Hand-over after Tuesday's visit.

The customer sells pool equipment online and wants a solar-charged floating robot that skims leaves and insects off the surface of a home pool. Owners are tired of the net, and the brand is tired of returns: parts snapped off in the parcel, and whole machines sent back for one dead motor.

What they need:
- 20,000 a year, at about €120 ex works.
- At most 610 x 560 x 200 mm, to suit their carton, and 7 kg empty, so that one hand can lift it out.
- It holds at least 4 litres of debris and can be lifted out with 2 kg of wet debris inside. Owners will shove the emptied container back with up to 50 N.
- At least 0.15 m/s across still water. It turns at walls by itself and does not mark a liner.
- A 7.4 V system with a mean draw of 2 W, running 18 hours without sun. The battery must stay under 100 Wh for parcel carriage.
- It also charges from their stock 18 V adapter, which has a 5.5 x 2.1 mm plug.
- Chlorinated or salt water at 28 °C, full sun all season.
- Nothing turns once it is out of the water.
- Their service desk must be able to change a drive with hand tools and without cutting a glued joint.

The maker is a plastics moulder with a hand assembly line. Its tools take three side slides at most, and it has no means of welding two large mouldings together watertight.

The designer's answer:

**What the water asks for**

Leaves float in the top centimetre, so the collecting edge has to lie just under the surface. Waterline matters more here than strength. I set the basket's lip 72 mm above the keels and the waterline at 82.

Drag is small. The immersed front is about 0.027 m², so at 0.2 m/s and a drag coefficient of 1 it is ½ × 1000 × 0.04 × 0.027 = 0.54 N. The hard loads come from people: 2 kg in the basket as the craft is lifted, a 50 N shove, and a craft picked up by one wheel.

**Two hulls with the basket between them**

A single hull with a scoop in front would put the debris ahead of the buoyancy. Two hulls leave a channel 222 mm wide, and the basket hangs in it near the middle of the craft.

The basket could lift out through a deck hatch, but that would cut at least 196 x 447 mm out of the deck. Even at 610 x 560 mm it would take the place over the channel where the electronics stay dry. So the basket slides out astern, and the deck carries a 465 x 419 mm solar panel.

**Wheels or propellers**

Propellers wind up hair and leaves, and their shaft seals sit under water. Paddle wheels 104 mm across, one on each side, shed debris. Their axles are at 105 mm, so the lowest edge of each seal is 15 mm above the waterline. The difference in wheel speed steers, so there is no rudder.

For the parcel, the wheels end 6.7 mm inside the bumper's outline and 53 mm above the keels, so the craft never stands on them.

**Hulls that flood**

Dry hulls of this size displace about 7.5 litres at the waterline. At 5.3 kg, my estimate without ballast, they would float with the lip more than 10 mm out of the water. Ballasted to the full 7 kg, they would put it less than 5 mm under. They would also need watertight lids that the maker cannot weld.

So the hulls flood through slots in the keels and carry four foam floats, 7.2 litres in all. About 5.1 litres of foam lie below the waterline and 2.1 litres above it as reserve. The aft pair sits 12 mm higher, because the weight lies forward.

With the immersed plastic, the craft displaces about 6.1 litres at 82 mm, so it must weigh about 6.1 kg to float there. With light foam of 30 g/l it would weigh 5.3 kg and ride 9 mm higher, with the lip barely wet and the intake paddle clear of the water. So the floats are made of closed-cell foam of 140 g/l: 1.0 kg of foam and 5.1 kg for all the rest make 6.1 kg.

**Keeping what has been caught**

A plain scoop loses its leaves when the craft turns. A six-bladed paddle over the lip dips 9 mm and sweeps water aft. Behind it a flap stands 18 mm out of the water when shut, and opens by up to 70 degrees. A foam strip and a steel weight close it with about 0.5 N mm when shut and 2.1 N mm when open. I estimate that the flow gives 1.1 to 3.8 N mm, so the margin is thin.

The carry slot, 142 x 44 mm clear, is near the stern. The craft hangs bow down, the debris leans on the flap, and a sill holds the flap shut.

**One drive, used three times**

The price aim rules out separate drives for wheels and intake. One sealed pod serves all three places, with a bought 25 mm brushless gearmotor: 7.4 V, 160 rpm, 0.2 N m. Each wheel needs about 0.3 N, or 0.016 N m even at the blade tip. The surplus is for weed and jams.

The stainless steel shaft is 6 mm at the wheel, 7 at the seal and 8 at two 688 bearings. Lifting a craft of the full 7 kg by one wheel puts 69 N at mid-blade, 23.5 mm from the shaft's shoulder: 1.6 N m, or about 85 MPa in the flatted 6 mm section. At the wheel's outer edge, 40.7 mm out, it would be 147 MPa, and annealed 316 yields at about 205.

Driving the intake directly would put its pod inside the bow float. A 24-tooth pinion above a 36-tooth gear raises the pod to 8 mm over the float. It also slows the paddle to 107 rpm and gives about 0.27 N m after a tenth is lost. At the 0.28 N m motor peak the tooth force is 0.28 / 0.012 = 23 N, or 23 / (8 × 1 × 0.34) = 8.5 MPa at the root of a tooth 8 mm wide. Acetal bears about 20 in long running.

**A basket that stays on its rails**

The rim overlaps the ledges by 8 mm each side when centred. A load draws the basket's sides inward, so a keeper rib stands 2 mm inside each side and leaves about 6 mm of overlap. Skids on the sides stop 0.6 mm short of the under-deck and hold the basket down, because its lip passes only 1.4 mm under the paddle as it is drawn out.

The full basket weighs (2 + 0.35) × 9.81 = 23 N. Two spring catches are set to release at an estimated 30 to 55 N. The shove ends on two fins 2.4 mm thick: 25 N each, 5 mm from the root, makes less than 10 MPa. All 50 N on one makes less than 20, and ASA bears about 40.

**Mouldings and their tools**

At 20,000 a year, moulds pay for nearly every plastic piece. Hulls and under-deck are one ASA moulding, which saves joints and needs two slides for the wheel bosses. The ledges are formed through windows above them, so they need none. The deck is ASA too, for the sun.

Basket, wheels and paddle are polypropylene. The basket uses all three permitted slides, for its windows and the flap's pin holes. A woven liner with 180 micron openings is heat-sealed inside. The TPE bumper is one half-ring used twice. Its bead is trapped in the seam between hull and deck, so it needs no glue.

**Power, dry bay and leads**

18 hours at 2 W is 36 Wh. A 7.4 V, 5 Ah pack is rated at 37, but the charger stops at 8.3 V, a little short of full, which costs about 5% of the charge and would leave 35 Wh, or 17.6 hours. So the pack has 6 Ah and is rated at 44 Wh, of which about 42 can be used. At 128 x 61 x 15 mm it lies flat under the bay's lid, with its cradle against the aft wall. The panel is an 18 V, 20 W laminate, and the adapter socket feeds the same charger.

Pack and main board sit in a bay whose floor is 45 mm above the waterline. A silicone cord seals it under a ribbed lid with 20 screws. Nine leads leave through potted grommets. Supply, signal and motor couplers differ in size and poles, so one kind cannot be plugged into another, and no cable passes a moving joint.

Two radar rangers look ahead through the bow. A water probe in the port hull stops the motors when the craft is lifted.

**Building it and opening it again**

The pods are built first. Socket, probe and floats go into the hull, then the wheel pods from inside, the intake unit from above, and the bay. The finished deck closes over the bumper with 16 screws from below. Wheels and basket come last.

To change a wheel drive, the desk takes off basket and wheel, lifts the deck and parts its four couplers, then parts the motor's coupler and removes three screws. For the intake drive, the whole intake unit lifts out after four screws, and its cover and pinion come off to free the pod. The motor lead is potted into its pod, so a pod is replaced whole.

**Check against the brief**

- Size: met, 546 x 500 x 176 mm.
- Mass: met on estimate, 6.1 kg. To be weighed.
- Debris: volume met, about 4.2 litres behind the flap up to its top edge, and 5.6 up to the rim. Lifting 2 kg is to be tested.
- 50 N shove: the stops hold. The basket's stern rim between its corners is to be tested.
- Speed: to be tested. I expect 0.2 m/s, from an estimated 0.8 to 1.2 N of thrust.
- Turning at walls, sparing the liner: to be tested.
- 7.4 V: met. Mean draw: not shown. I estimate 0.27 A cruising, 2.0 W with nothing in hand, to be measured. 18 hours: met by calculation with a new pack. The usable 42 Wh last 21 hours at a mean draw of 2 W. With 14% lost they last only 18, so ageing must be worked out.
- Battery limit: met, 44 Wh.
- Adapter: met, by a 5.5 x 2.1 mm socket rated at 24 V.
- Water and sun: to be tested. I estimate the pack at 41 °C, against a charging limit of 45. The wheels need a UV-stabilised polypropylene, which isn't specified yet.
- Stopping out of the water: to be tested. The probe stays wet until its hull drains, and that delay must be worked out.
- Drive change: met, though the deck must come off.
- Parcel damage: not shown. The packed craft needs a drop test.
- Side slides and welding: met.
- Price: not costed. Moulds, parts and assembly must be priced against €120. The shared pod, the one-piece hull and the repeated bumper half serve it.

Weak spots: the waterline depends on final mass, and the flap on small moments. After weighing, the foam's density must be set to suit, and the flap's strip trimmed afloat. At motor stall the flat in the wheel's hub sees about 25 MPa, close to what polypropylene bears, and more at first, because the tapered hole touches the shaft along only part of its length. The hub needs a metal insert, or the motor a lower current limit. Repeated stalls in warm water are then to be tested before release.

design.py (build123d, millimetres) builds the pieces and their assembly, and ends with product, the parts list, where each made piece names the folder of its shop programs. Its other words: bodies: what moves as one, the first standing still; joins: how the copies of a body hold; joints: a tree, each at 0 in the pose drawn; holds_by: the pair that keeps a setting, or hand, or load; stops: copies that meet at the end of a range; couples: gears, screws, belts and cables; followers: pushed along until they touch; cables: drawn only; order: each copy with the way it comes from, and how far; show: about six seconds of the product at work; comes_out: pulls right out; limbs: a latch, tab or flap that bends as part of its piece; carries: the load of its use; yearly: how many are made in a year; spec: the ratings, loads, sizes and flows of such a product; drives: what moves each axis; tools: tool points with their payload; balances: it walks, flies, swims or balances. Part 1 of 3:

FILE: design.py
"""Solar pool skimmer with two side paddle wheels. x points to port, y aft, z up from the keels."""

import math
from functools import cache

from build123d import *


# ---------------------------------------------------------------- rim, deck and panel
LENGTH, WIDTH, CORNER = 500, 546, 78  # over the bumper; an "inset" is measured in from this outline
DRAFT, RIB_DRAFT, FINE_DRAFT, LAND = 1, 0.6, 0.55, 2.9  # a moulded seat grips on a short land without draft
BUMPER_Z, BUMPER_H, BUMPER_T = 148.5, 12, 3
TONGUE_T, BEAD_H, BEAD_FROM, BEAD_TO = 2.4, 5, 6.4, 8.6  # the bumper's foot in the seam
SEAM_LOW, SEAM_HIGH, RIM_INSET = BUMPER_Z - TONGUE_T / 2, BUMPER_Z + TONGUE_T / 2, BUMPER_T + 0.1
DECK_Z, DECK_WALL = 174, 2.8
CHAMFER_ARC = ((-4, 148), (19.5, 165.7), (36.5, DECK_Z))  # inset, height
PANEL_W, PANEL_L, PANEL_R, PANEL_T, STRING_PITCH = 466, 420, 42, 2.5, 78
PANEL_Z, PANEL_GAP = DECK_Z - PANEL_T, 0.8  # room for the deck to grow and shrink round the laminate
CEILING_Z = PANEL_Z - DECK_WALL
SLOT_Y, SLOT_SPAN = 151, 98  # carry slot: its place, and the distance between the centres of its ends
SLOT_RIM_R, SLOT_RIM_Z, SLOT_FLARE, SLOT_R, SLOT_Z = 33.5, 175.6, (24.5, 164), 22, 156
WINDOW_W, WINDOW_L, WINDOW_Y, WINDOW_R, WINDOW_SINK = 105, 27, -230.5, 12.5, 0.25
WINDOW_T, WINDOW_LEDGE = 1.5, 3  # half a wavelength thick, so that the radar rangers see through the pigmented pane
ARCH_R, HUMP_R, HUMP_BLEND, ARCH_WALL, ARCH_ROOM_R = 55, 62, 10, 2.6, 59
DECK_RIBS_X, DECK_RIBS_Y, DECK_RIB_H, RIB_T = (-156, -78, 78, 156), (-170, -115, -54, 45, 95), 6, 1.6
JUNCTION_AT, JUNCTION_W, JUNCTION_L, JUNCTION_H = (190, -90), 20, 28, 16  # the panel's potted junction box
DECK_SCREWS = [(sx * x, y) for sx in (1, -1) for x, y in ((247, -82), (247, 82), (234, -212), (234, 212), (80, -226), (80, 226), (92, SLOT_Y), (45, 110))]
TOWER_Z, TOWER_BORE, TOWER_D = 150, 7.6, 11.6
PILOT, BIG_PILOT, CLEAR, BIG_CLEAR, BOSS_D, BIG_BOSS_D = 2.3, 2.8, 3.2, 3.8, 6, 7  # for screws of 2.9 and 3.5

# ---------------------------------------------------------------- button pod
BEZEL_W, BEZEL_L, BEZEL_FACE_Z, BEZEL_RIM_Z = 104, 44, 174.2, 175.8
BUTTON_X, BUTTON_D, BUTTON_DISH, LENS_D = 30, 24, 0.9, 12
MAT_T, MAT_BEAD, MAT_SQUEEZE, MAT_WEB, BUTTON_GAP, BUTTON_SWING, LIGHT_PIPE_D = 1, 0.55, 0.35, 3, 0.5, 4, 4
BEZEL_Z, LENS_SEAT_Z = PANEL_Z + MAT_T + MAT_BEAD - MAT_SQUEEZE, BEZEL_FACE_Z - 0.6
BEZEL_SCREWS = [(x, y) for x in (-13, 13) for y in (-11, 11)]
PCB_T, BUTTON_BOARD_W, BUTTON_BOARD_L, BUTTON_BOARD_TOP, SWITCH_H = 1.6, 76, 32, 163.5, 5
BOX_W, BOX_L, BOX_R, BOX_WALL, BOX_Z, BOX_LEAD_Z = 102, 52, 16, 1.5, 153, 159.5  # the sealed cover under the button board, along its rim
BOX_GROOVE_W, BOX_GROOVE_H, BOX_VENT_AT = 1.8, 2.4, (30, 0)

# ---------------------------------------------------------------- hulls
HULL_WALL, UNDER_Z = 3, 124
FLOOR_Z = UNDER_Z + HULL_WALL
UNDER_ARC = ((1.5, 144.2), (18, 132.2), (34, UNDER_Z))  # inset, height
HULL_IN, HULL_OUT, HULL_END, HULL_R_OUT, HULL_R_IN, BILGE_R, HULL_DRAFT = 111, 223.5, 236, 77, 35, 28, 1.3
HULL_MID = (HULL_IN + HULL_OUT) / 2
AXLE_Z, WHEEL_BOSS_R, WHEEL_BOSS_X = 105, 23, 223.9
POD_X = 219.6  # the face that a wheel pod is screwed to
DRAINS_Y, DRAIN_W, DRAIN_L = (-175, -18, 18, 175), 36, 6  # the hulls flood to their floats
DECK_DRAIN_AT, DECK_DRAIN_D = (0, 110), 8
FLOAT_Z, FLOAT_TOP, FLOAT_FROM, FLOAT_PLAY, FLOAT_LIFT = 6, 106, 32, 0.5, {-1: 0, 1: 12}  # lift: at the bow and at the stern
FLOAT_STEP_X, FLOAT_STEP_Z, FLOAT_RIBS_Y, FLOAT_RIB_W, FLOAT_STOP_H, POST_Y, POST_D = 128, 79, (70, 150), 50, 16, 128, 14
PROBE_Z, PROBE_PITCH = 12, 26

# ---------------------------------------------------------------- drive pod: z runs along its shaft, from the mounting face
MOUNT_R, MOUNT_ANGLES, NOSE_D, NOSE_Z = 14.5, (90, 210, 330), 20.6, 4.5
FLANGE_W, FLANGE_Z, FLANGE_T, FLANGE_SCREW = 42, -22.5, 3.5, 17
SHAFT_D, SHAFT_FLAT, SEAT_Z, SEAT_L, TRACK_D, TRACK_RAMP, JOURNAL_D, COLLAR_D = 6, 2.5, 6, 12, 7, 2, 8, 10
END_THREAD_L, SET_SCREW_Z, SOCKET_L = 8, -15.2, 11
SEAL_OD, SEAL_W = 16, 5  # double-lip shaft seal TC 7 x 16 x 5
BEARING_W, BEARING_OD, BEARING_SHOULDER, FRONT_BEARING_Z, SEAT_PLAY, BEARING_PLAY = 5, 16, 10.6, -7.8, 0.01, 0.2  # two 688, tight on the shaft and H7 in the head
O_RING_ID, O_RING_CORD, O_GROOVE_DEPTH, O_GROOVE_W = 34, 2, 1.5, 2.7
CARRIER_D, CARRIER_T, CARRIER_PEG_R, CARRIER_SINK = 30, 3, 13, 0.4
MOTOR_Z, CUP_END, CUP_WALL, CUP_LEAD_R = FLANGE_Z - CARRIER_T, -83.5, 2, 6.5
GEARBOX_D, GEARBOX_L, CAN_D, CAN_L, MOTOR_SHAFT_D, MOTOR_SHAFT_L, MOTOR_SCREW_PITCH, LEAD_BUSH_L = 25, 21, 24.4, 31, 4, 12, 17, 2  # 25GA-2430 brushless gearmotor

# ---------------------------------------------------------------- wheel, in its pod's coordinates
WHEEL_R, BLADES, BLADE_T, BLADE_FROM, BLADE_TO, BLADE_ROOT_R, WHEEL_PHASE = 52, 8, 3.2, 12.4, 46.7, 21.5, 9
HUB_R, HUB_FROM, HUB_FACE, BLADE_STEP, CAP_R, CAP_TOP = 18, 8.4, 30.4, 27.4, 11.5, 29.9
WHEEL_PARTING, HUB_WALL, HUB_WEB, CAP_WALL, CAP_BEAD, CAP_BEAD_Z, PRY_W = BLADE_FROM + 3, 2.2, 2, 1.6, 0.25, 20.2, 3

# ---------------------------------------------------------------- intake
PADDLE_Y, PADDLE_R, PADDLE_HALF, PADDLE_BLADES, PADDLE_PHASE = -179, 31.6, 100, 6, 10
CASE_X, CASE_BOSS_R = 90, 21
PADDLE_HUB_R, PADDLE_BLADE_T, END_PLAY = 8, 3.2, 0.6
MODULE, GEAR_TEETH, PINION_TEETH, BACKLASH, GEAR_FACE = 1, 36, 24, 0.35, 8
GEAR_ALLOWANCE, PILOT_PLAY = 0.15, 0.05  # cover and pod are each piloted within this play, so the tips keep 0.2 of room at the worst
GEAR_CENTRES = MODULE * (GEAR_TEETH + PINION_TEETH) / 2 + GEAR_ALLOWANCE
CASE_R, CASE_WALL, CHEEK_Z, CASE_DEPTH, COVER_T, COVER_SCREW = 23, 2.4, 12, 33.5, 3, 29
EAR_X, EAR_Y, EAR_Z, EAR_T = 109, 40.5, 136, 3
HOOD_R, HOOD_T, HOOD_FOOT, OPENING = 34, 2.2, 35.5, 32.5
STUB_PLUG_D, STUB_TIP_D, STUB_PLUG_L, STUB_PLUG_FLAT, STUB_SEAT_X = 11, 10.5, 14, 4.5, 106
BUSH_OD, BUSH_L, BUSH_FLANGE_D, BUSH_FLANGE_T, BUSH_LAND_Z, BUSH_TIGHT, BUSH_PLAY = 10, 10, 15, 1, 5, 0.08, 0.16
BUSH_X = {1: CASE_X + CHEEK_Z, -1: CASE_X}  # the faces that the port and the starboard bush sit in
COLLAR_X = {side: x - BUSH_FLANGE_T - END_PLAY for side, x in BUSH_X.items()}

# ---------------------------------------------------------------- basket and flap
BASKET_HALF, BASKET_FRONT, BASKET_REAR, BASKET_R, BASKET_Z, BASKET_FILLET, BASKET_WALL = 98, -216, 231, 35, 31, 31, 2.5
LIP_Z, RAIL_Z, RIM_HALF, RIM_T, RIM_REAR, RIM_R = 72, 117, 107, 3, 233, 20
MOUTH_Y, MOUTH_RAMP = -138, (-160, 100)  # where the sides rise behind the paddle
REAR_WINDOW, WINDOW_Z, PANE_R, PANE_SHOULDER_R = (6, 81), (50, 102), 15, 23
FLOOR_WINDOWS_X, FLOOR_WINDOWS_Y = (27, 34, 80), ((-80, 56), (63, 202))  # middle window, rib, outer window
SIDE_WINDOWS_Y, SIDE_WINDOW_Z = ((-80, 8), (16, 104)), 60
GRIP_Y, GRIP_Z, GRIP_HALF, GRIP_T, GRIP_BLEND = 207, 14, 51, 3, 4
GUIDE_HALF, GUIDE_Y, GUIDE_TAPER = 109.5, (-122, 165), 6  # the rim is widened to run between the hulls' walls, which keep the sides clear of the ledges
SKID_Z, SKID_RAMP = UNDER_Z - 0.6, 16  # the sides rise to the under-deck, which holds the basket down, clear of the paddle
LEDGE_X, LEDGE_T, LEDGE_RAMP, LEDGE_DIP, LEDGE_FLARE = 101.5, 3, 6, 1.8, 3
LEDGES = (*[(y, y + 40, LEDGE_RAMP, LEDGE_DIP) for y in (-125, -45, 35)], (126, 190, 34, 14))  # from, to, length and drop of the ramp aft: the last is the rail's mouth
KEEPER_X, KEEPER_Z, KEEPER_END, KEEPER_LEAD, KEEPER_FLARE = 93.5, 119, 140, 20, 5  # a rib inside each of the basket's sides keeps its rim on the ledges when a load draws the sides in
BAULK_X, BAULK_Z = 104, 82  # under the mouth, it stops a basket that is offered too low
# Each catch presses with 10 N on a flank of 45 degrees: both let go at 30 to 55 N, and the full basket weighs 23.
CATCH_ROOT, CATCH_TIP, CATCH_RISE, CATCH_BITE, CATCH_SWING = 82, 105, 3.2, 1.9, 6.5
MESH_T, MESH_LAP = 0.4, 3  # 180 micron filter mesh
FLAP_Y, FLAP_Z, FLAP_HALF, FLAP_UP, FLAP_DOWN, FLAP_T, FLAP_OPEN = -129, 52, 93, 48, 16, 1.5, 70  # shut, it stands 18 out of the water
LUG_X, LUG_R, SPINE_H, SILL_LAP, REST_X, REST_FROM, REST_TO = 90.3, 3.2, 9, 2.5, 45, 14, 32
WEIGHT_L, WEIGHT_W, WEIGHT_T, WEIGHT_R, WEIGHT_DROP, WEIGHT_SCREW_X = 80, 9, 1.5, 2, 6, 30
STRIP_L, STRIP_W, STRIP_T, STRIP_R, STRIP_RISE = 80, 16, 8, 3, 20
PIN_D, PIN_L, PIN_X, PIN_HOLE = 3, 12, 97, 3.6  # ISO 8746 grooved pin
PIN_FLOOR_X = PIN_X - PIN_L  # driven home, its head stands 0.8 off the basket

# ---------------------------------------------------------------- electronics
BAY_W, BAY_L, BAY_Y, BAY_R, BAY_WALL, LID_Z = 146, 210, -18, 14, 2.6, 148  # along the gasket
CORD_D, GLAND_DEPTH, GLAND_W, GLAND_LIP = 2.62, 1.95, 3.7, 4  # face gland for a 2.62 cord of 50 Shore A: squeezed 22% at the least, 18% when the lid has crept
NIB_D, NIB_GRIP = 1.6, 0.15  # nibs on the cord wedge it in its groove
BAY_TOP = LID_Z - GLAND_DEPTH
LID_T, LID_MARGIN, LID_SKIRT, SKIRT_T, LID_RIB_T, LID_RIB_H, LID_PITCH, LID_SCREW_OUT = 2.5, 13.5, 8, 2, 1.8, 4.8, 36, 7
LID_RIBS_X, LID_RIBS_Y = [LID_PITCH * (k - 1.5) for k in range(4)], [BAY_Y + LID_PITCH * (k - 2.5) for k in range(6)]  # each rib runs from screw to screw
LID_SCREWS = [(sx * (BAY_W / 2 + LID_SCREW_OUT), y) for sx in (1, -1) for y in LID_RIBS_Y] + [(x, BAY_Y + sy * (BAY_L / 2 + LID_SCREW_OUT)) for sy in (1, -1) for x in LID_RIBS_X]
BOARD_W, BOARD_L, BOARD_Y, BOARD_Z, BOARD_HOLE_IN = 90, 110, -63, 142, 5  # the main board hangs under the lid, parts down
BOARD_HOLES = [(sx * (BOARD_W / 2 - BOARD_HOLE_IN), sy * (BOARD_L / 2 - BOARD_HOLE_IN)) for sx in (1, -1) for sy in (1, -1)]
SUPPLY, PACK, SIGNAL, DRIVE = 2, 3, 4, 5  # poles: each kind of lead has a plug and a coupler that fit no other kind
LEADS = {  # side, y, poles
    "port ranger": (1, -99, SIGNAL), "panel": (1, -81, SUPPLY), "probe": (1, -63, SIGNAL), "port motor": (1, -45, DRIVE),
    "starboard ranger": (-1, -99, SIGNAL), "intake motor": (-1, -81, DRIVE), "charger": (-1, -63, SUPPLY), "starboard motor": (-1, -45, DRIVE), "buttons": (-1, -27, SIGNAL)}
PACK_SOCKET_X = 10
XH_PITCH, XH_H, XH_DEPTH, XH_PINS_BACK = 2.5, 6.1, 7, 9.2  # JST XH, side entry
GROMMET_X, GROMMET_HOLE, GROMMET_T, GROMMET_D, LEAD_D, WELL_R, WELL_H = 64, 5, 1.5, 8, 3, 5, 3
COUPLER_X, COUPLER_Y, BUTTON_COUPLER_AT, COUPLER_L, COUPLER_D = 112, -130, (-92, 15), 30, {SIGNAL: 8, DRIVE: 9, SUPPLY: 10}
BATTERY_W, BATTERY_L, BATTERY_H, BATTERY_Y = 128, 61, 15, 53.5  # it lies on the bare floor, over the water: 41 C in full sun on a pool of 28
PAD_W, PAD_L, PAD_R, PAD_T, PAD_SQUEEZE = 30, 20, 4, 4, 1.2  # stuck on the pack; two ribs of the lid press each
PAD_Z = FLOOR_Z + BATTERY_H
JACK_AT, JACK_Z, JACK_HOLE, JACK_WALL, JACK_SEAL_T = (-241, 120), 134, 8.2, 2.8, 0.8  # under the starboard rim, outside the bay
TETHER_L, TETHER_W, TETHER_T, TETHER_ROOT, ANCHOR_D, POCKET_W, CAP_SWING = 20, 6, 1.2, 15, 3.2, 22, 100
VENT_AT, DESICCANT_AT = (-36, -54), (-40, 8)
RANGER_X, RANGER_Y, RANGER_Z, RANGER_EAR = 26, -210, 157.5, 14
BEND_R, FERRITE_X, FERRITE_R = 10, 81, 4
LEAD_Z = LID_Z + BEND_R + 0.5  # the height at which leads run under the deck's ribs

BOTH = (1, -1)
BASE = (Align.CENTER, Align.CENTER, Align.MIN)


def slope(angle):
    return math.tan(math.radians(angle))


def polar(radius, angle):
    return radius * math.cos(math.radians(angle)), radius * math.sin(math.radians(angle))


# ================================================================ sketches and features that many pieces use
def plan(w, l, r=0, z=0, at=(0, 0)):
    """A level rectangle with corners r; an oblong if r is half its width."""
    with BuildSketch(Plane.XY.offset(z)) as sketch:
        with Locations(at):
            if not r:
                Rectangle(w, l)
            elif 2 * r >= min(w, l):
                SlotOverall(max(w, l), min(w, l), rotation=90 * (l > w))
            else:
                RectangleRounded(w, l, r)
    return sketch.sketch


def circles(d, z=0, at=((0, 0),)):
    with BuildSketch(Plane.XY.offset(z)) as sketch:
        with Locations(*at):
            Circle(d / 2)
    return sketch.sketch


def polygon(points, plane=Plane.XY):
    """A point with a third number is a corner of that radius."""
    with BuildSketch(plane) as sketch:
        with BuildLine():
            Polyline(*[p[:2] for p in points], close=True)
        make_face()
        for x, y, r in (p for p in points if len(p) > 2):
            fillet(sketch.vertices().sort_by_distance((x, y, 0))[0], r)
    return sketch.sketch


def d_section(d, flat, z):
    """A round with a flat toward +y."""
    with BuildSketch(Plane.XY.offset(z)) as sketch:
        Circle(d / 2)
        with Locations((0, flat + d / 2)):
            Rectangle(d, d, mode=Mode.SUBTRACT)
    return sketch.sketch


def shaft_seat(z):
    """The D-hole of a wheel or gear, from its wider end."""
    grow = SEAT_L * slope(FINE_DRAFT) + 0.02
    return tapered(d_section(SHAFT_D + 2 * grow, SHAFT_FLAT + grow, z), SEAT_L, FINE_DRAFT)


def tapered(sketch, amount, angle=DRAFT, way=(0, 0, 1)):
    """The sketch extruded along way; it narrows by the draft angle as it goes."""
    way, solids = Vector(way) * math.copysign(1, amount), []
    for face in sketch.faces():
        with BuildPart() as body:
            extrude(face, abs(amount), dir=way)
            if angle:
                draft(body.faces().filter_by(lambda f: abs(f.normal_at().dot(way)) < 0.01), Plane(face.center(), z_dir=way), angle)
        solids += body.solids()
    return Part(solids)


def pilots(d, z, places, depth):
    """Cored holes for tapping screws, from their mouths at z."""
    return tapered(circles(d + 0.1, z, places), depth, FINE_DRAFT)


def turned(points):
    """A profile of (radius, z) revolved about z."""
    with BuildPart() as body:
        revolve(polygon(points, Plane.XZ), Axis.Z)
    return body.part


def box(x, y, z):
    return Solid.make_box(abs(x[1] - x[0]), abs(y[1] - y[0]), abs(z[1] - z[0]), Plane((min(x), min(y), min(z))))


def barrel(r, x0, x1, y=0, z=AXLE_Z):
    """A cylinder that lies across the craft."""
    return Solid.make_cylinder(r, abs(x1 - x0), Plane((min(x0, x1), y, z), x_dir=(0, 0, -1), z_dir=(1, 0, 0)))


def rim_plan(inset, z):
    return plan(WIDTH - 2 * inset, LENGTH - 2 * inset, CORNER - inset, z)


def swept(section, outline):
    with BuildPart() as body:
        sweep(section, path=outline.face().outer_wire())
    return body.part


RIM_PLANE = Plane((0, -LENGTH / 2, 0), x_dir=(0, 1, 0), z_dir=(1, 0, 0))  # inset across, height up
SLOT_PLANE = Plane((0, SLOT_Y, 0), x_dir=(0, 1, 0), z_dir=(1, 0, 0))


def saucer(arc, depth, back):
    """A flat with a curved slope all round the rim, depth under the skin that arc gives; solid as far as height back."""
    sink = math.copysign(depth, back - arc[2][1])
    arc = [(inset + 0.3 * depth, z + sink) for inset, z in arc]
    with BuildSketch(RIM_PLANE) as section:
        with BuildLine():
            ThreePointArc(*arc)
            Polyline(arc[2], (arc[2][0], back), (arc[0][0], back), arc[0])
        make_face()
    with BuildPart() as body:
        add(swept(section.sketch, rim_plan(0, 0)))
        extrude(rim_plan(arc[2][0], back), arc[2][1] - back)
    return body.part


def round_slot(points):
    """A profile of (radius, height) carried round the carry slot, and filled."""
    low, high, core = min(p[1] for p in points), max(p[1] for p in points), SLOT_R / 2
    path = plan(SLOT_SPAN + 2 * core, 2 * core, core, low, (0, SLOT_Y))
    with BuildPart() as body:
        add(swept(polygon([(core, points[0][1]), *points, (core, points[-1][1])], SLOT_PLANE), path))
        extrude(path, high - low)
    return body.part


def ring(w, l, r, t, z, at=(0, 0)):
    """A wall t thick, along a rounded rectangle."""
    with BuildSketch(Plane.XY.offset(z)) as sketch:
        with Locations(at):
            RectangleRounded(w + t, l + t, r + t / 2)
            RectangleRounded(w - t, l - t, r - t / 2, mode=Mode.SUBTRACT)
    return sketch.sketch


# ================================================================ deck
@cache
def deck_form(depth):
    return saucer(CHAMFER_ARC, depth, 135)


def window_plan(inset, z):
    return plan(WINDOW_W - 2 * inset, WINDOW_L - 2 * inset, WINDOW_R - inset, z, (0, WINDOW_Y))


def panel_plan(inset, z):
    return plan(PANEL_W - 2 * inset, PANEL_L - 2 * inset, PANEL_R - inset, z)


def funnel(wall, top):
    """The flared mouth of the carry slot, or what lies wall outside it."""
    r, z = SLOT_FLARE
    mouth = SLOT_RIM_R - 2.4
    return round_slot([(SLOT_R + wall, SLOT_Z), (r + wall, z - 0.4 * wall), (mouth + wall, SLOT_RIM_Z - 0.5 * wall), (mouth + wall + 0.2, top)])


def ranger_screws():
    return [(sx * RANGER_X + ear * RANGER_EAR, RANGER_Y) for sx in BOTH for ear in BOTH]


@cache
def make_deck():
    edge = WIDTH / 2 - RIM_INSET
    with BuildPart() as room:
        add(deck_form(DECK_WALL))
        add(tapered(panel_plan(-DECK_WALL, CEILING_Z), 10, -8), mode=Mode.SUBTRACT)
        add([barrel(ARCH_ROOM_R, s * 235, s * edge) for s in BOTH])
        add(tapered(rim_plan(RIM_INSET + DECK_WALL, SEAM_HIGH - 1), 30), mode=Mode.INTERSECT)
    with BuildPart() as deck:
        add(deck_form(0))
        add([barrel(HUMP_R, s * 240, s * 290) & box((-300, 300), (-70, 70), (140, 180)) for s in BOTH])  # humps over the wheels
        on_hump = lambda e: all(abs(math.hypot(p.Y, p.Z - AXLE_Z) - HUMP_R) < 0.01 and 148.01 < p.Z and abs(p.X) < 277 for p in (e @ 0.3, e @ 0.7))
        fillet(deck.edges().filter_by(on_hump), HUMP_BLEND)
        add(tapered(rim_plan(RIM_INSET, SEAM_HIGH), 30), mode=Mode.INTERSECT)
        add(room.part, mode=Mode.SUBTRACT)
        add([barrel(ARCH_R, s * 250, s * 290) for s in BOTH], mode=Mode.SUBTRACT)
        add(tapered(panel_plan(-PANEL_GAP / 2, PANEL_Z), 5, -2), mode=Mode.SUBTRACT)  # the panel's recess
        add(tapered(window_plan(-0.25, 150), 30, 0) - deck_form(WINDOW_SINK + WINDOW_T), mode=Mode.SUBTRACT)
        extrude(window_plan(WINDOW_LEDGE, 150), 30, mode=Mode.SUBTRACT)
        # carry slot: a funnel with a raised rim
        add(funnel(DECK_WALL, 180) & box((-100, 100), (100, 200), (SLOT_Z, CEILING_Z + 1)))
        add(round_slot([(SLOT_RIM_R + 0.1, CEILING_Z + 1), (SLOT_RIM_R, SLOT_RIM_Z - 0.8, 1), (SLOT_RIM_R - 0.8, SLOT_RIM_Z)]))
        add(funnel(0, 180), mode=Mode.SUBTRACT)
        # ribs, posts that hold the floats down, and screw bosses
        top = CEILING_Z + 0.5
        add([tapered(plan(RIB_T, PANEL_L - 10, 0, top, (x, 0)), -DECK_RIB_H - 0.5, RIB_DRAFT) for x in DECK_RIBS_X])
        add([tapered(plan(PANEL_W - 10, RIB_T, 0, top, (0, y)), -DECK_RIB_H - 0.5, RIB_DRAFT) for y in DECK_RIBS_Y])
        for end, lift in FLOAT_LIFT.items():
            posts, foot = [(s * HULL_MID, end * POST_Y) for s in BOTH], FLOAT_TOP + lift
            add(tapered(circles(POST_D, top, posts), foot - top, RIB_DRAFT))
            add(tapered(circles(POST_D - 3.8, foot, posts), CEILING_Z - foot, RIB_DRAFT), mode=Mode.SUBTRACT)
        add(tapered(circles(BIG_BOSS_D, TOWER_Z, DECK_SCREWS), top - TOWER_Z, -RIB_DRAFT) & deck_form(1.5))
        add(pilots(BIG_PILOT, TOWER_Z, DECK_SCREWS, CEILING_Z - TOWER_Z) & deck_form(DECK_WALL - 0.4), mode=Mode.SUBTRACT)
        add(tapered(circles(BOSS_D, RANGER_Z + 2, ranger_screws()), PANEL_Z - RANGER_Z - 3, -RIB_DRAFT))
        add(pilots(PILOT, RANGER_Z + 2, ranger_screws(), 9), mode=Mode.SUBTRACT)
        # seat of the button board, and the holes over it
        add(tapered(circles(BOSS_D + 3.4, BUTTON_BOARD_TOP, BEZEL_SCREWS), top - BUTTON_BOARD_TOP, -RIB_DRAFT))
        add(tapered(circles(BOSS_D + 0.3, BUTTON_BOARD_TOP, BEZEL_SCREWS), 10, -RIB_DRAFT), mode=Mode.SUBTRACT)
        extrude(circles(BUTTON_D + 2 * MAT_WEB, CEILING_Z, [(s * BUTTON_X, 0) for s in BOTH]), DECK_WALL, mode=Mode.SUBTRACT)
        extrude(circles(LIGHT_PIPE_D + 1, CEILING_Z), DECK_WALL, mode=Mode.SUBTRACT)
        # groove for the button cover, and way for the panel's junction box
        extrude(ring(BOX_W, BOX_L, BOX_R, BOX_GROOVE_W + 2.4, CEILING_Z), -BOX_GROOVE_H)
        extrude(ring(BOX_W, BOX_L, BOX_R, BOX_GROOVE_W, CEILING_Z), -BOX_GROOVE_H, mode=Mode.SUBTRACT)
        extrude(plan(JUNCTION_W + 3, JUNCTION_L + 3, 4, CEILING_Z, JUNCTION_AT), DECK_WALL, mode=Mode.SUBTRACT)
    return deck.part


def make_sensor_window():
    with BuildPart() as window:
        extrude(window_plan(0, 150), 30)
        add(deck_form(WINDOW_SINK), mode=Mode.INTERSECT)
        add(deck_form(WINDOW_SINK + WINDOW_T), mode=Mode.SUBTRACT)
    return window.part


def make_solar_panel():
    with BuildPart() as panel:
        extrude(panel_plan(PANEL_GAP / 2, PANEL_Z), PANEL_T)
        for k in range(-2, 3):  # seams between the six cell strings
            extrude(plan(0.8, PANEL_L - 6, 0, DECK_Z, (k * STRING_PITCH, 0)), -0.2, mode=Mode.SUBTRACT)
        extrude(plan(SLOT_SPAN + 2 * (SLOT_RIM_R + PANEL_GAP), 2 * (SLOT_RIM_R + PANEL_GAP), SLOT_RIM_R + 1, PANEL_Z, (0, SLOT_Y)), PANEL_T, mode=Mode.SUBTRACT)
        extrude(plan(BEZEL_W + 2 * PANEL_GAP, BEZEL_L + 2 * PANEL_GAP, BEZEL_L, PANEL_Z), PANEL_T, mode=Mode.SUBTRACT)
        extrude(plan(JUNCTION_W, JUNCTION_L, 3, PANEL_Z, JUNCTION_AT), -JUNCTION_H)  # its resin seals both joints and grips the lead
    return panel.part


def make_bumper():
    """The forward half; turned round, it is the after half."""
    low, high = BUMPER_Z - BUMPER_H / 2, BUMPER_Z + BUMPER_H / 2
    upper = [(1.5, high), (BUMPER_T - 0.15, high), (BUMPER_T, SEAM_HIGH), (BEAD_FROM, SEAM_HIGH), (BEAD_FROM + 0.2, BUMPER_Z + BEAD_H / 2), (BEAD_TO - 0.2, BUMPER_Z + BEAD_H / 2)]
    with BuildSketch(RIM_PLANE) as section:
        with BuildLine():
            Polyline(*upper, (BEAD_TO, BUMPER_Z), *[(inset, 2 * BUMPER_Z - z) for inset, z in upper[::-1]])
            ThreePointArc((1.5, low), (0, BUMPER_Z), (1.5, high))
        make_face()
    with BuildPart() as bumper:
        add(swept(section.sketch, rim_plan(0, 0)))
        add(box((-300, 300), (-29, 300), (100, 200)), mode=Mode.SUBTRACT)
        add(barrel(ARCH_R, -300, 300), mode=Mode.SUBTRACT)
        add(box((BUMPER_T + 0.05 - WIDTH / 2, WIDTH / 2 - BUMPER_T - 0.05), (-45, 0), (100, 200)), mode=Mode.SUBTRACT)  # the foot ends at the wheel well
    return bumper.part


# ================================================================ button pod
def make_bezel():
    with BuildPart() as bezel:
        add(tapered(plan(BEZEL_W, BEZEL_L, BEZEL_L, PANEL_Z), BEZEL_RIM_Z - PANEL_Z))
        fillet(bezel.edges().group_by(Axis.Z)[-1], 0.7)
        add(tapered(plan(BEZEL_W - 3, BEZEL_L - 3, BEZEL_L, BEZEL_RIM_Z), BEZEL_FACE_Z - BEZEL_RIM_Z, 45), mode=Mode.SUBTRACT)
        extrude(plan(BEZEL_W - 3.2, BEZEL_L - 3.2, BEZEL_L, PANEL_Z), BEZEL_Z - PANEL_Z, mode=Mode.SUBTRACT)  # room for the keypad's mat
        extrude(circles(BUTTON_D + 0.4, BEZEL_Z, [(s * BUTTON_X, 0) for s in BOTH]), 3, mode=Mode.SUBTRACT)
        extrude(circles(LENS_D + 0.1, LENS_SEAT_Z), 2, mode=Mode.SUBTRACT)
        extrude(circles(LIGHT_PIPE_D + 2, BEZEL_Z), 3, mode=Mode.SUBTRACT)
        add(tapered(circles(BOSS_D, BEZEL_Z, BEZEL_SCREWS), BUTTON_BOARD_TOP - BEZEL_Z, RIB_DRAFT))
        add(pilots(PILOT, BUTTON_BOARD_TOP, BEZEL_SCREWS, BEZEL_Z - BUTTON_BOARD_TOP), mode=Mode.SUBTRACT)
    return bezel.part


def make_keypad():
    """Both buttons on one silicone mat; a bead round each seals against the bezel."""
    r, top, tip = BUTTON_D / 2, BEZEL_FACE_Z + 0.3, BUTTON_BOARD_TOP + SWITCH_H + BUTTON_GAP
    bead, face = r + MAT_WEB + 0.9, PANEL_Z + MAT_T
    with BuildPart() as button:
        with BuildSketch(Plane.XZ):
            with BuildLine():
                Polyline((0, top - BUTTON_DISH), (0, tip), (2.8, tip), (3, PANEL_Z), (r, PANEL_Z), (r - 0.05, top), (r - 0.6, top))
                TangentArc((0, top - BUTTON_DISH), (r - 0.6, top), tangent=(1, 0))
            make_face()
        revolve(axis=Axis.Z)
        add(turned([(bead - 0.6, face), (bead + 0.6, face), (bead + 0.2, face + MAT_BEAD), (bead - 0.2, face + MAT_BEAD)]))
    with BuildPart() as keypad:
        extrude(plan(BEZEL_W - 4.4, BEZEL_L - 4.4, BEZEL_L, PANEL_Z), MAT_T)
        extrude(circles(BOSS_D + 0.1, PANEL_Z, BEZEL_SCREWS), MAT_T, mode=Mode.SUBTRACT)
        extrude(circles(LIGHT_PIPE_D + 0.1, PANEL_Z), MAT_T, mode=Mode.SUBTRACT)
        with Locations((BUTTON_X, 0), (-BUTTON_X, 0)):
            add(button.part)
    return keypad.part


def make_lens():
    with BuildPart() as lens:
        extrude(circles(LENS_D, LENS_SEAT_Z), 1.2)
        fillet(lens.edges().sort_by(Axis.Z)[-1], 0.5)
        add(tapered(circles(LIGHT_PIPE_D - 0.1, LENS_SEAT_Z), -7))  # light pipe
    return lens.part


def make_button_board():
    with BuildPart() as board:
        extrude(plan(BUTTON_BOARD_W, BUTTON_BOARD_L, 3), PCB_T)
        extrude(circles(CLEAR, 0, BEZEL_SCREWS), PCB_T, mode=Mode.SUBTRACT)
    return board.part


def box_lead_plane():
    """The outer face of the button cover's starboard end, at its grommet."""
    return Plane((-(BOX_W + BOX_WALL) / 2 + (CEILING_Z - BOX_LEAD_Z) * slope(DRAFT), 0, BOX_LEAD_Z), x_dir=(0, -1, 0), z_dir=(-1, 0, 0))


def box_form(depth):
    """The button cover, depth under its skin."""
    grow = BOX_WALL - 2 * depth
    return tapered(plan(BOX_W + grow, BOX_L + grow, BOX_R + grow / 2, CEILING_Z), BOX_Z + depth - CEILING_Z)


def make_button_cover():
    """Cemented into the deck's groove, it shuts the button board and its plug off from the wet hulls."""
    with BuildPart() as cover:
        add(box_form(0))
        add(box_lead_plane().offset(-0.2) * potting_well(0.2))
        add(box_form(BOX_WALL), mode=Mode.SUBTRACT)
        with Locations(box_lead_plane()):
            Cylinder(GROMMET_HOLE / 2, 4 * BOX_WALL, mode=Mode.SUBTRACT)
        extrude(circles(CLEAR, BOX_Z, [BOX_VENT_AT]), BOX_WALL, mode=Mode.SUBTRACT)
    return cover.part


# ================================================================ hulls and under-deck
@cache
def hull_form(depth, top):
    """The port hull, depth under its skin."""
    grow = (top - UNDER_Z) * slope(HULL_DRAFT) - depth
    x0, x1, y, inner, outer = HULL_IN - grow, HULL_OUT + grow, HULL_END + grow, HULL_R_IN + grow, HULL_R_OUT + grow
    with BuildPart() as hull:
        add(tapered(polygon([(x0, -y, inner), (x1, -y, outer), (x1, y, outer), (x0, y, inner)], Plane.XY.offset(top)), depth - top, HULL_DRAFT))
        fillet(hull.edges().group_by(Axis.Z)[0], BILGE_R - depth)
    return hull.part


def hulls(depth, top):
    return [hull_form(depth, top), hull_form(depth, top).rotate(Axis.Z, 180)]


@cache
def tub_room(depth):
    """All that lies inside hulls and under-deck, depth under their skin."""
    with BuildPart() as room:
        add(saucer(UNDER_ARC, depth, 175))
        add(tapered(rim_plan(RIM_INSET + depth, SEAM_LOW), 30, -DRAFT) + tapered(rim_plan(RIM_INSET + depth, SEAM_LOW), -30), mode=Mode.INTERSECT)
        add([barrel(ARCH_R + ARCH_WALL * depth / HULL_WALL, s * 200, s * 290) for s in BOTH], mode=Mode.SUBTRACT)
        add(hulls(depth, 175))
    return room.part


def mount_places():
    return [polar(MOUNT_R, a) for a in MOUNT_ANGLES]


def ear_places():
    return [(sx * EAR_X, PADDLE_Y + sy * EAR_Y) for sx in BOTH for sy in BOTH]


def probe_screws():
    return [(HULL_MID + s * PROBE_PITCH / 2, 0) for s in BOTH]


def ledge_top(start, end, ramp, drop):
    """Along y and z: both ends of a ledge dip, so that the basket's rim rides onto it."""
    return [(start, RAIL_Z - LEDGE_DIP), (start + LEDGE_RAMP, RAIL_Z), (end - ramp, RAIL_Z), (end, RAIL_Z - drop)]


def ledge(side, start, end, ramp, drop):
    """Of the basket's rails; its after end is flared as well."""
    under = [(end, RAIL_Z - drop - 1.2), *[(end - ramp, RAIL_Z - LEDGE_T)] * (drop > LEDGE_T), (start, RAIL_Z - LEDGE_T)]
    outline = [(LEDGE_X, start), (LEDGE_X, end - 2 * LEDGE_FLARE), (LEDGE_X + LEDGE_FLARE, end), (HULL_IN + 1, end), (HULL_IN + 1, start)]
    with BuildPart() as body:
        extrude(polygon([*ledge_top(start, end, ramp, drop), *under], Plane.YZ), HULL_IN + 1, both=True)
        add(tapered(polygon([(side * x, y) for x, y in outline], Plane.XY.offset(RAIL_Z)), -drop - LEDGE_T, RIB_DRAFT * (drop > LEDGE_T)), mode=Mode.INTERSECT)
    return body.part


def ledge_window(side, start, end, ramp, drop):
    """Over a ledge, the window through which the mould forms it."""
    top, outer = FLOOR_Z + 1, HULL_IN + 0.6
    floor = [(start - 3, RAIL_Z - LEDGE_DIP), *ledge_top(start, end, ramp, drop), (end + 3, RAIL_Z - drop)]
    with BuildPart() as window:
        extrude(polygon([*floor, (end + 3, top), (start - 3, top)], Plane.YZ), outer + 2, both=True)
        add(tapered(plan(outer - LEDGE_X + 0.4, end - start + 0.6, 0, RAIL_Z - drop, (side * (outer + LEDGE_X - 0.4) / 2, (start + end) / 2)), top - RAIL_Z + drop, -2), mode=Mode.INTERSECT)
    return window.part


def ledge_windows():
    return [ledge_window(s, *sizes) for s in BOTH for sizes in LEDGES]


def keeper(side):
    """It hangs from the under-deck, along a rail; its after end turns inward to gather the basket's side."""
    face = [(KEEPER_X, MOUTH_Y), (KEEPER_X, KEEPER_END - KEEPER_LEAD), (KEEPER_X - KEEPER_FLARE, KEEPER_END)]
    outline = [*face, *[(x - RIB_T, y) for x, y in face[::-1]]]
    return tapered(polygon([(side * x, y) for x, y in outline], Plane.XY.offset(UNDER_Z)), KEEPER_Z - UNDER_Z, RIB_DRAFT)


def jack_pocket(wall):
    """The recess for the charging socket and its cap, or what lies wall outside it."""
    w = POCKET_W + 2 * wall
    return tapered(plan(w, w + TETHER_L, w, JACK_Z + wall, (JACK_AT[0], JACK_AT[1] + TETHER_L / 2)), UNDER_Z - JACK_Z - wall - 1, -2)


def case_notch(grow=0):
    """The U in both inner walls that takes an end of the intake unit."""
    r = CASE_R + 0.5 + grow
    with BuildPart() as notch:
        with BuildSketch(Plane.YZ):
            with BuildLine():
                Polyline((PADDLE_Y - r, AXLE_Z), (PADDLE_Y - r - 0.5, FLOOR_Z + 2), (PADDLE_Y + r + 0.5, FLOOR_Z + 2), (PADDLE_Y + r, AXLE_Z))
                ThreePointArc((PADDLE_Y + r, AXLE_Z), (PADDLE_Y, AXLE_Z - r), (PADDLE_Y - r, AXLE_Z))
            make_face()
        extrude(amount=HULL_IN + 8, both=True)
    return notch.part


def wheel_holes(side):
    return [barrel(NOSE_D / 2 + 0.3, side * (POD_X - 0.5), side * 230), *[barrel(CLEAR / 2, side * (POD_X - 0.5), side * 230, y, AXLE_Z + z) for y, z in mount_places()]]


def chimney(wall):
    """The lower part of the carry slot."""
    return round_slot([(SLOT_R + wall + 0.8, UNDER_Z), (SLOT_R + wall, SLOT_Z)])


@cache
def make_hull():
    inside = tub_room(HULL_WALL / 2)
    with BuildPart() as hull:
        add(saucer(UNDER_ARC, 0, SEAM_LOW))
        add(tapered(rim_plan(RIM_INSET, SEAM_LOW), -30), mode=Mode.INTERSECT)
        # wheel wells
        add([barrel(ARCH_R + ARCH_WALL, s * 210, s * 290) & tapered(rim_plan(RIM_INSET + HULL_WALL + 0.3, SEAM_LOW), 20) for s in BOTH])
        add([barrel(ARCH_R, s * 215, s * 290) - tall for s, tall in zip(BOTH, hulls(0, 175))], mode=Mode.SUBTRACT)
        add(hulls(0, 138))
        add([barrel(WHEEL_BOSS_R, s * 221, s * WHEEL_BOSS_X) for s in BOTH])
        add(tub_room(HULL_WALL), mode=Mode.SUBTRACT)
        # three pads for each wheel pod
        for y, z in mount_places():
            lean, foot = slope(FINE_DRAFT), AXLE_Z + z - 4 * MOUNT_R
            pad = [(POD_X + 4 * lean, AXLE_Z + z + 4), (POD_X + 1.5, AXLE_Z + z + 4), (POD_X + 0.5, foot), (POD_X - 4 * MOUNT_R * lean, foot)]
            for s in BOTH:
                extrude(polygon([(s * x, h) for x, h in pad], Plane.XZ.offset(-y)), 4, both=True)
        add([hole for s in BOTH for hole in wheel_holes(s)], mode=Mode.SUBTRACT)
        add(chimney(DECK_WALL))
        add(chimney(0), mode=Mode.SUBTRACT)
        # sunk towers for the deck's screws
        add(tapered(circles(TOWER_D, TOWER_Z, DECK_SCREWS), UNDER_Z - TOWER_Z, -DRAFT) & inside)
        add(tapered(circles(TOWER_BORE, TOWER_Z - HULL_WALL, DECK_SCREWS), -26, -DRAFT), mode=Mode.SUBTRACT)
        extrude(circles(BIG_CLEAR, TOWER_Z, DECK_SCREWS), -HULL_WALL, mode=Mode.SUBTRACT)
        # electronics bay: wall, lid bosses on ribs, battery cradle, and a drain behind it
        add(tapered(ring(BAY_W, BAY_L, BAY_R, BAY_WALL, BAY_TOP, (0, BAY_Y)), FLOOR_Z - 0.5 - BAY_TOP, -RIB_DRAFT))
        add(tapered(circles(BOSS_D + 0.4, LID_Z, LID_SCREWS), FLOOR_Z - 0.5 - LID_Z, -RIB_DRAFT))
        for x, y in LID_SCREWS:
            at, size = ((x - math.copysign(4, x), y), (6, RIB_T)) if abs(x) > BAY_W / 2 else ((x, y - math.copysign(4, y)), (RIB_T, 6))
            add(tapered(plan(*size, 0, FLOOR_Z, at), 16, RIB_DRAFT))
        add(pilots(PILOT, LID_Z, LID_SCREWS, -18), mode=Mode.SUBTRACT)
        add(tapered(ring(BATTERY_W + RIB_T + 0.6, BATTERY_L + RIB_T + 0.6, 2, RIB_T, FLOOR_Z, (0, BATTERY_Y)), 10, RIB_DRAFT))
        extrude(circles(DECK_DRAIN_D, UNDER_Z, [DECK_DRAIN_AT]), HULL_WALL, mode=Mode.SUBTRACT)
        # recess for the charging socket, with a hole for its cap's tether
        add(jack_pocket(JACK_WALL) & inside)
        add(jack_pocket(0), mode=Mode.SUBTRACT)
        extrude(circles(JACK_HOLE, JACK_Z, [JACK_AT]), JACK_WALL, mode=Mode.SUBTRACT)
        extrude(circles(ANCHOR_D, JACK_Z, [(JACK_AT[0], JACK_AT[1] + TETHER_L)]), JACK_WALL, mode=Mode.SUBTRACT)
        # opening, notches and bosses for the intake unit
        extrude(plan(2 * (CASE_X + CHEEK_Z), 2 * OPENING, 0, UNDER_Z - 1, (0, PADDLE_Y)), HULL_WALL + 2, mode=Mode.SUBTRACT)
        add(case_notch(), mode=Mode.SUBTRACT)
        add(tapered(circles(BOSS_D + 0.4, EAR_Z, ear_places()), UNDER_Z - EAR_Z, -RIB_DRAFT) & inside)
        add(pilots(PILOT, EAR_Z, ear_places(), -8), mode=Mode.SUBTRACT)
        # basket rails, with a keeper, a stop forward, a click rib, and a baulk under the mouth
        add([ledge(s, *sizes) for s in BOTH for sizes in LEDGES])
        add([keeper(s) for s in BOTH])
        click, (_, mouth_y, _, mouth_drop) = RAIL_Z + RIM_T + CATCH_RISE - CATCH_BITE, LEDGES[-1]
        for s in BOTH:
            fin = lambda x, y, top, foot: tapered(plan(HULL_IN + 2 - x, 2.4, 0, top, (s * (HULL_IN + 2 + x) / 2, y - 1.2)), foot - top, RIB_DRAFT)
            add([fin(BASKET_HALF - 2, MOUTH_Y, UNDER_Z, RAIL_Z), fin(BAULK_X, mouth_y - 2, RAIL_Z - mouth_drop + 0.4, BAULK_Z)])
            rib = [(CATCH_TIP - 3.5, UNDER_Z), (CATCH_TIP - 3.5 + UNDER_Z - click, click), (CATCH_TIP + 0.2, click), (CATCH_TIP + 11, UNDER_Z)]
            extrude(polygon(rib, Plane.YZ.offset(s * LEDGE_X)), HULL_IN + 1 - LEDGE_X, dir=(s, 0, 0))
        add(ledge_windows(), mode=Mode.SUBTRACT)
        # keels: flooding slots, ribs under the floats and a stop at the end of each, bosses for the water probe
        for s in BOTH:
            for y in DRAINS_Y:
                extrude(plan(DRAIN_W, DRAIN_L, DRAIN_L, 0, (s * (HULL_MID - 4), y)), HULL_WALL, mode=Mode.SUBTRACT)
            for end, lift in FLOAT_LIFT.items():
                for y, rise in (*[(y, 0) for y in FLOAT_RIBS_Y], (FLOAT_FROM + 0.4, FLOAT_STOP_H)):
                    top = FLOAT_Z + lift + rise
                    add(tapered(plan(FLOAT_RIB_W, RIB_T, 0, top, (s * HULL_MID, end * y)), HULL_WALL - 0.5 - top, -RIB_DRAFT))
        add(tapered(circles(BOSS_D, PROBE_Z, probe_screws()), HULL_WALL - 0.5 - PROBE_Z, -RIB_DRAFT))
        add(pilots(PILOT, PROBE_Z, probe_screws(), -8.5), mode=Mode.SUBTRACT)
    return hull.part


def float_step():
    """Way for the gear case and the leads."""
    return tapered(plan(100, 600, 0, FLOAT_STEP_Z, (FLOAT_STEP_X - 50, 0)), 40, -2)


@cache
def make_float():
    """For the port bow and the starboard stern: closed-cell foam of 140 g/l, whose weight brings the craft down to its waterline."""
    with BuildPart() as foam:
        add(hull_form(HULL_WALL + FLOAT_PLAY, FLOAT_TOP))
        add(tapered(plan(300, 300, 0, FLOAT_TOP, (HULL_MID, -FLOAT_FROM - 150)), FLOAT_Z - FLOAT_TOP), mode=Mode.INTERSECT)
        add(float_step(), mode=Mode.SUBTRACT)
    return foam.part


def make_mirrored_float():
    with BuildPart() as foam:
        add(make_float())
        mirror(about=Plane.YZ, mode=Mode.REPLACE)
    return foam.part


# ================================================================ drive pod
def flange_screws():
    return [(sx * FLANGE_SCREW, sy * FLANGE_SCREW) for sx in BOTH for sy in BOTH]


def carrier_pegs():
    return [polar(CARRIER_PEG_R, a) for a in (60, 240)]


def bearing_seats():
    """Radius and z of the bore that both bearings slide into, from the flange inward."""
    r, shoulder = (BEARING_OD + SEAT_PLAY) / 2, FRONT_BEARING_Z + BEARING_W + BEARING_PLAY
    return [(r + 0.4, FLANGE_Z), (r, FLANGE_Z + 0.4), (r, shoulder), (6.3, shoulder)]


def make_pod_head():
    face = FLANGE_Z + FLANGE_T
    with BuildPart() as head:
        add(tapered(plan(FLANGE_W, FLANGE_W, 4, FLANGE_Z), FLANGE_T))
        add(tapered(circles(NOSE_D, NOSE_Z), face - NOSE_Z, -RIB_DRAFT))
        chamfer(head.edges().sort_by(Axis.Z)[-1], 0.5)
        add(tapered(circles(BOSS_D, 0, mount_places()), face, -RIB_DRAFT))
        for angle in MOUNT_ANGLES:
            add(tapered(plan(4, 2, 0, -0.5, (10.8, 0)), face + 0.5, -RIB_DRAFT).rotate(Axis.Z, angle))
        add(pilots(PILOT + 0.1, 0, mount_places(), face), mode=Mode.SUBTRACT)
        seal, seal_floor = SEAL_OD / 2, NOSE_Z - SEAL_W - 0.3
        add(turned([(0, FLANGE_Z), *bearing_seats(), (6.4, seal_floor), (seal - 0.04, seal_floor), (seal + 0.02, NOSE_Z - 0.7), (seal + 0.25, NOSE_Z), (0, NOSE_Z)]), mode=Mode.SUBTRACT)
        r = (O_RING_ID + O_RING_CORD) / 2
        add(turned([(r - O_GROOVE_W / 2, FLANGE_Z), (r + O_GROOVE_W / 2, FLANGE_Z), (r + O_GROOVE_W / 2, FLANGE_Z + O_GROOVE_DEPTH), (r - O_GROOVE_W / 2, FLANGE_Z + O_GROOVE_DEPTH)]), mode=Mode.SUBTRACT)
        add(tapered(circles(CLEAR, FLANGE_Z, flange_screws()), FLANGE_T, -RIB_DRAFT), mode=Mode.SUBTRACT)
        extrude(circles(2.9, FLANGE_Z, carrier_pegs()), 2.2, mode=Mode.SUBTRACT)  # loose, so that the shaft centres the motor
    return head.part


def potting_well(root=0):
    """A collar round a grommet's outer flange, from z = 0; root is how far it is sunk into its wall."""
    return turned([(WELL_R, 0), (WELL_R + 1.3, 0), (WELL_R + 1.2, WELL_H + root), (WELL_R + 0.1, WELL_H + root)])

def make_pod_cup():
    seat, bore, foot = CARRIER_D / 2 + 0.3, GEARBOX_D / 2 + 1.1, CUP_END + CUP_WALL
    taper = (MOTOR_Z - foot) * slope(DRAFT)
    with BuildPart() as cup:
        add(tapered(plan(FLANGE_W, FLANGE_W, 4, FLANGE_Z), -CARRIER_T))
        add(turned([(0, MOTOR_Z), (seat + CUP_WALL, MOTOR_Z), (bore + CUP_WALL, MOTOR_Z - 3), (bore + CUP_WALL - taper, CUP_END, 1.5), (0, CUP_END)]))
        add(tapered(circles(BOSS_D + 0.4, MOTOR_Z, flange_screws()), -6))
        add(turned([(0, FLANGE_Z), (seat + 0.3, FLANGE_Z), (seat, FLANGE_Z - 0.3), (seat, MOTOR_Z), (bore, MOTOR_Z), (bore - taper, foot, 0.5), (0, foot)]), mode=Mode.SUBTRACT)
        add(pilots(PILOT, FLANGE_Z, flange_screws(), -7.5), mode=Mode.SUBTRACT)
        extrude(circles(GROMMET_D + 0.4, foot, [(0, CUP_LEAD_R)]), GROMMET_T - CUP_WALL, mode=Mode.SUBTRACT)
        extrude(circles(GROMMET_HOLE, CUP_END, [(0, CUP_LEAD_R)]), CUP_WALL, mode=Mode.SUBTRACT)
        add(Pos(0, CUP_LEAD_R, CUP_END) * Rot(180, 0, 0) * potting_well())
    return cup.part


def motor_screws():
    return [(s * MOTOR_SCREW_PITCH / 2, 0) for s in BOTH]


def make_motor_carrier():
    """Carries the gearmotor and traps the rear bearing's outer ring."""
    top = FLANGE_Z - CARRIER_SINK
    with BuildPart() as carrier:
        extrude(circles(CARRIER_D, MOTOR_Z), CARRIER_T)
        extrude(circles(13, FLANGE_Z), -CARRIER_SINK, mode=Mode.SUBTRACT)
        extrude(circles(7.2, MOTOR_Z), CARRIER_T, mode=Mode.SUBTRACT)
        with Locations(*motor_screws()):
            add(turned([(0, MOTOR_Z), (1.6, MOTOR_Z), (1.6, top - 1.76), (3.36, top), (3.4, FLANGE_Z), (0, FLANGE_Z)]), mode=Mode.SUBTRACT)  # ISO 10642 M3
        add(tapered(circles(2.5, FLANGE_Z, carrier_pegs()), 2, 3))
    return carrier.part


def output_shaft_profile():
    """Radius and z, from the wheel's end to the motor's. It steps up twice: the seal's lips pass clear of the flat and ride up a ramp, and the bearing passes clear of their track."""
    r, end, track, journal, collar, bearing = SHAFT_D / 2, SEAT_Z + SEAT_L, TRACK_D / 2, JOURNAL_D / 2, COLLAR_D / 2, FRONT_BEARING_Z + BEARING_W
    return [(r - 0.4, end), (r, end - 0.8), (r, SEAT_Z), (track, SEAT_Z - TRACK_RAMP), (track, bearing + 1), (journal, bearing), (journal, FRONT_BEARING_Z), (collar, FRONT_BEARING_Z),
            (collar, FLANGE_Z + BEARING_W), (journal, FLANGE_Z + BEARING_W), (journal, FLANGE_Z + 0.3), (journal - 0.3, FLANGE_Z)]


def make_output_shaft():
    end = SEAT_Z + SEAT_L
    with BuildPart() as shaft:
        add(turned([(0, end), *output_shaft_profile(), (0, FLANGE_Z)]))
        add(box((-5, 5), (SHAFT_FLAT, 5), (SEAT_Z, end)), mode=Mode.SUBTRACT)
        extrude(circles(3, end), -END_THREAD_L, mode=Mode.SUBTRACT)
        extrude(circles(MOTOR_SHAFT_D, FLANGE_Z), SOCKET_L, mode=Mode.SUBTRACT)
        with BuildSketch(Plane.XZ):
            with Locations((0, SET_SCREW_Z)):
                Circle(1.5)
        extrude(amount=-COLLAR_D, mode=Mode.SUBTRACT)
    return shaft.part


def make_gearmotor():
    back = -GEARBOX_L - CAN_L
    with BuildPart() as motor:
        add(turned([(2.03, 2.5), (3.5, 2.5), (3.5, 0), (GEARBOX_D / 2, 0), (GEARBOX_D / 2, -GEARBOX_L), (CAN_D / 2, -GEARBOX_L), (CAN_D / 2, back, 1), (0, back), (0, -4), (2.03, -4)]))
        extrude(circles(3, 0, motor_screws()), -5, mode=Mode.SUBTRACT)
        extrude(circles(LEAD_D + 2, back, [(0, CUP_LEAD_R)]), -LEAD_BUSH_L)  # its own five-core lead leaves here
    return motor.part


def make_gearmotor_shaft():
    with BuildPart() as shaft:
        extrude(circles(MOTOR_SHAFT_D - 0.02, -3.9), MOTOR_SHAFT_L + 3.9)
        chamfer(shaft.edges().sort_by(Axis.Z)[-1], 0.2)
        add(box((-3, 3), (1.5, 3), (MOTOR_SHAFT_L - 8, MOTOR_SHAFT_L)), mode=Mode.SUBTRACT)
    return shaft.part


def make_inner_ring():
    return turned([(JOURNAL_D / 2, 0), (BEARING_SHOULDER / 2, 0), (BEARING_SHOULDER / 2, BEARING_W), (JOURNAL_D / 2, BEARING_W)])


def make_outer_ring():
    r0, r1, r2 = BEARING_SHOULDER / 2 + 0.1, BEARING_OD / 2 - 1.3, BEARING_OD / 2
    return turned([(r0, 0.3), (r1, 0.3), (r1, 0), (r2, 0, 0.2), (r2, BEARING_W, 0.2), (r1, BEARING_W), (r1, BEARING_W - 0.3), (r0, BEARING_W - 0.3)])


def make_lip_seal():
    """Its open side and lip face the water, at +z."""
    r, out = TRACK_D / 2, SEAL_OD / 2
    return turned([(out - 0.3, 0), (out, 0.5), (out, SEAL_W), (out - 1.3, SEAL_W), (out - 1.3, 1.5), (r + 1.8, 1.5), (r + 1.8, SEAL_W - 0.4), (r + 0.9, SEAL_W - 0.4), (r, 3.8), (r, 3.4), (r + 0.8, 1.5), (r, 0.7), (r, 0.3), (r + 1, 0)])


def make_o_ring():
    with BuildPart() as seal:
        Torus((O_RING_ID + O_RING_CORD) / 2, O_RING_CORD / 2)
    return seal.part


def make_grommet():
    """The wall lies between z = 0 and -GROMMET_T."""
    r, out, neck = LEAD_D / 2, GROMMET_D / 2, GROMMET_HOLE / 2
    return turned([(r, 1.5), (out, 1.5, 0.6), (out, 0), (neck, 0), (neck, -GROMMET_T), (out, -GROMMET_T), (out, -GROMMET_T - 1.5, 0.6), (r, -GROMMET_T - 1.5)])


def make_potting():
    """Resin in a well: it seals the grommet and grips the lead."""
    r, out = LEAD_D / 2, GROMMET_D / 2
    return turned([(out, 0), (WELL_R, 0), (WELL_R + 0.1, WELL_H), (r, WELL_H), (r, 1.5), (out, 1.5)])


# ================================================================ wheel
def blade(outline, thickness, parting):
    """A flat blade along x, thickest at the mould's parting."""
    section = plan(200, thickness, 0, parting)
    low, high = min(p[1] for p in outline), max(p[1] for p in outline)
    with BuildPart() as body:
        extrude(polygon(outline, Plane.XZ), thickness, both=True)
        add(tapered(section, high - parting, FINE_DRAFT) + tapered(section, low - parting, FINE_DRAFT), mode=Mode.INTERSECT)
    return body.part


def make_wheel():
    seat_end, under = SEAT_Z + SEAT_L, HUB_FACE - HUB_WALL
    with BuildPart() as wheel:
        add(turned([(0, SEAT_Z + 0.3), (5.3, SEAT_Z + 0.3), (5.5, seat_end - HUB_WALL), (CAP_R + 1.7, seat_end - HUB_WALL), (CAP_R + 2, under), (HUB_R - HUB_WALL - 0.3, under), (HUB_R - HUB_WALL, HUB_FROM),
                    (HUB_R - 0.1, HUB_FROM), (HUB_R, WHEEL_PARTING), (HUB_R - 0.2, HUB_FACE, 2), (CAP_R + 0.5, HUB_FACE), (CAP_R, CAP_TOP),
                    (CAP_R - 0.1, CAP_BEAD_Z + 0.8), (CAP_R + CAP_BEAD + 0.05, CAP_BEAD_Z + 0.4), (CAP_R + CAP_BEAD + 0.05, CAP_BEAD_Z - 0.4), (CAP_R - 0.1, CAP_BEAD_Z - 1.4),  # groove for the cap
                    (CAP_R - 0.15, seat_end), (5, seat_end), (4.8, seat_end + HUB_WEB), (0, seat_end + HUB_WEB)]))
        add(shaft_seat(SEAT_Z), mode=Mode.SUBTRACT)
        extrude(circles(CLEAR, seat_end), HUB_WEB, mode=Mode.SUBTRACT)  # the screw clamps this web on the shaft's end
        with PolarLocations(0, BLADES):
            add(blade([(HUB_R - 1, BLADE_FROM), (WHEEL_R - 0.05, BLADE_FROM, 2), (WHEEL_R, WHEEL_PARTING), (WHEEL_R - 0.4, BLADE_TO, 3), (BLADE_ROOT_R, BLADE_TO, 3),
                       (BLADE_ROOT_R - 0.6, BLADE_STEP, 1), (HUB_R - 1, BLADE_STEP)], BLADE_T, WHEEL_PARTING))
    return wheel.part


def cap_slits():
    """They let the cap's skirt spring."""
    return [tapered(plan(30, 2, 0, SEAT_Z + SEAT_L), CAP_TOP - CAP_WALL - SEAT_Z - SEAT_L, 2).rotate(Axis.Z, angle) for angle in (0, 60, 120)]


def pry_notch():
    """Over one slit, it lets a small screwdriver under the cap's crown."""
    return tapered(plan(4, PRY_W, 0, CAP_TOP - CAP_WALL - 1.2, (CAP_R + 0.3, 0)), 4, -3)


def make_hub_cap():
    """The bead near its fingers' tips bites 0.3 and is ramped both ways: about 45 N pull it off the wheel's screw."""
    r, top, foot = CAP_R - 0.15, CAP_TOP, SEAT_Z + SEAT_L
    with BuildPart() as cap:
        add(turned([(0, top), (r - 0.09, top, 0.6), (r, CAP_BEAD_Z + 0.7), (CAP_R + CAP_BEAD - 0.05, CAP_BEAD_Z + 0.3), (CAP_R + CAP_BEAD - 0.05, CAP_BEAD_Z - 0.3), (r - 0.1, CAP_BEAD_Z - 1.5),
                    (r - 0.3, foot), (r - 1.2, foot), (r - 1.4, top - CAP_WALL), (0, top - CAP_WALL)]))
        add([*cap_slits(), pry_notch()], mode=Mode.SUBTRACT)
    return cap.part
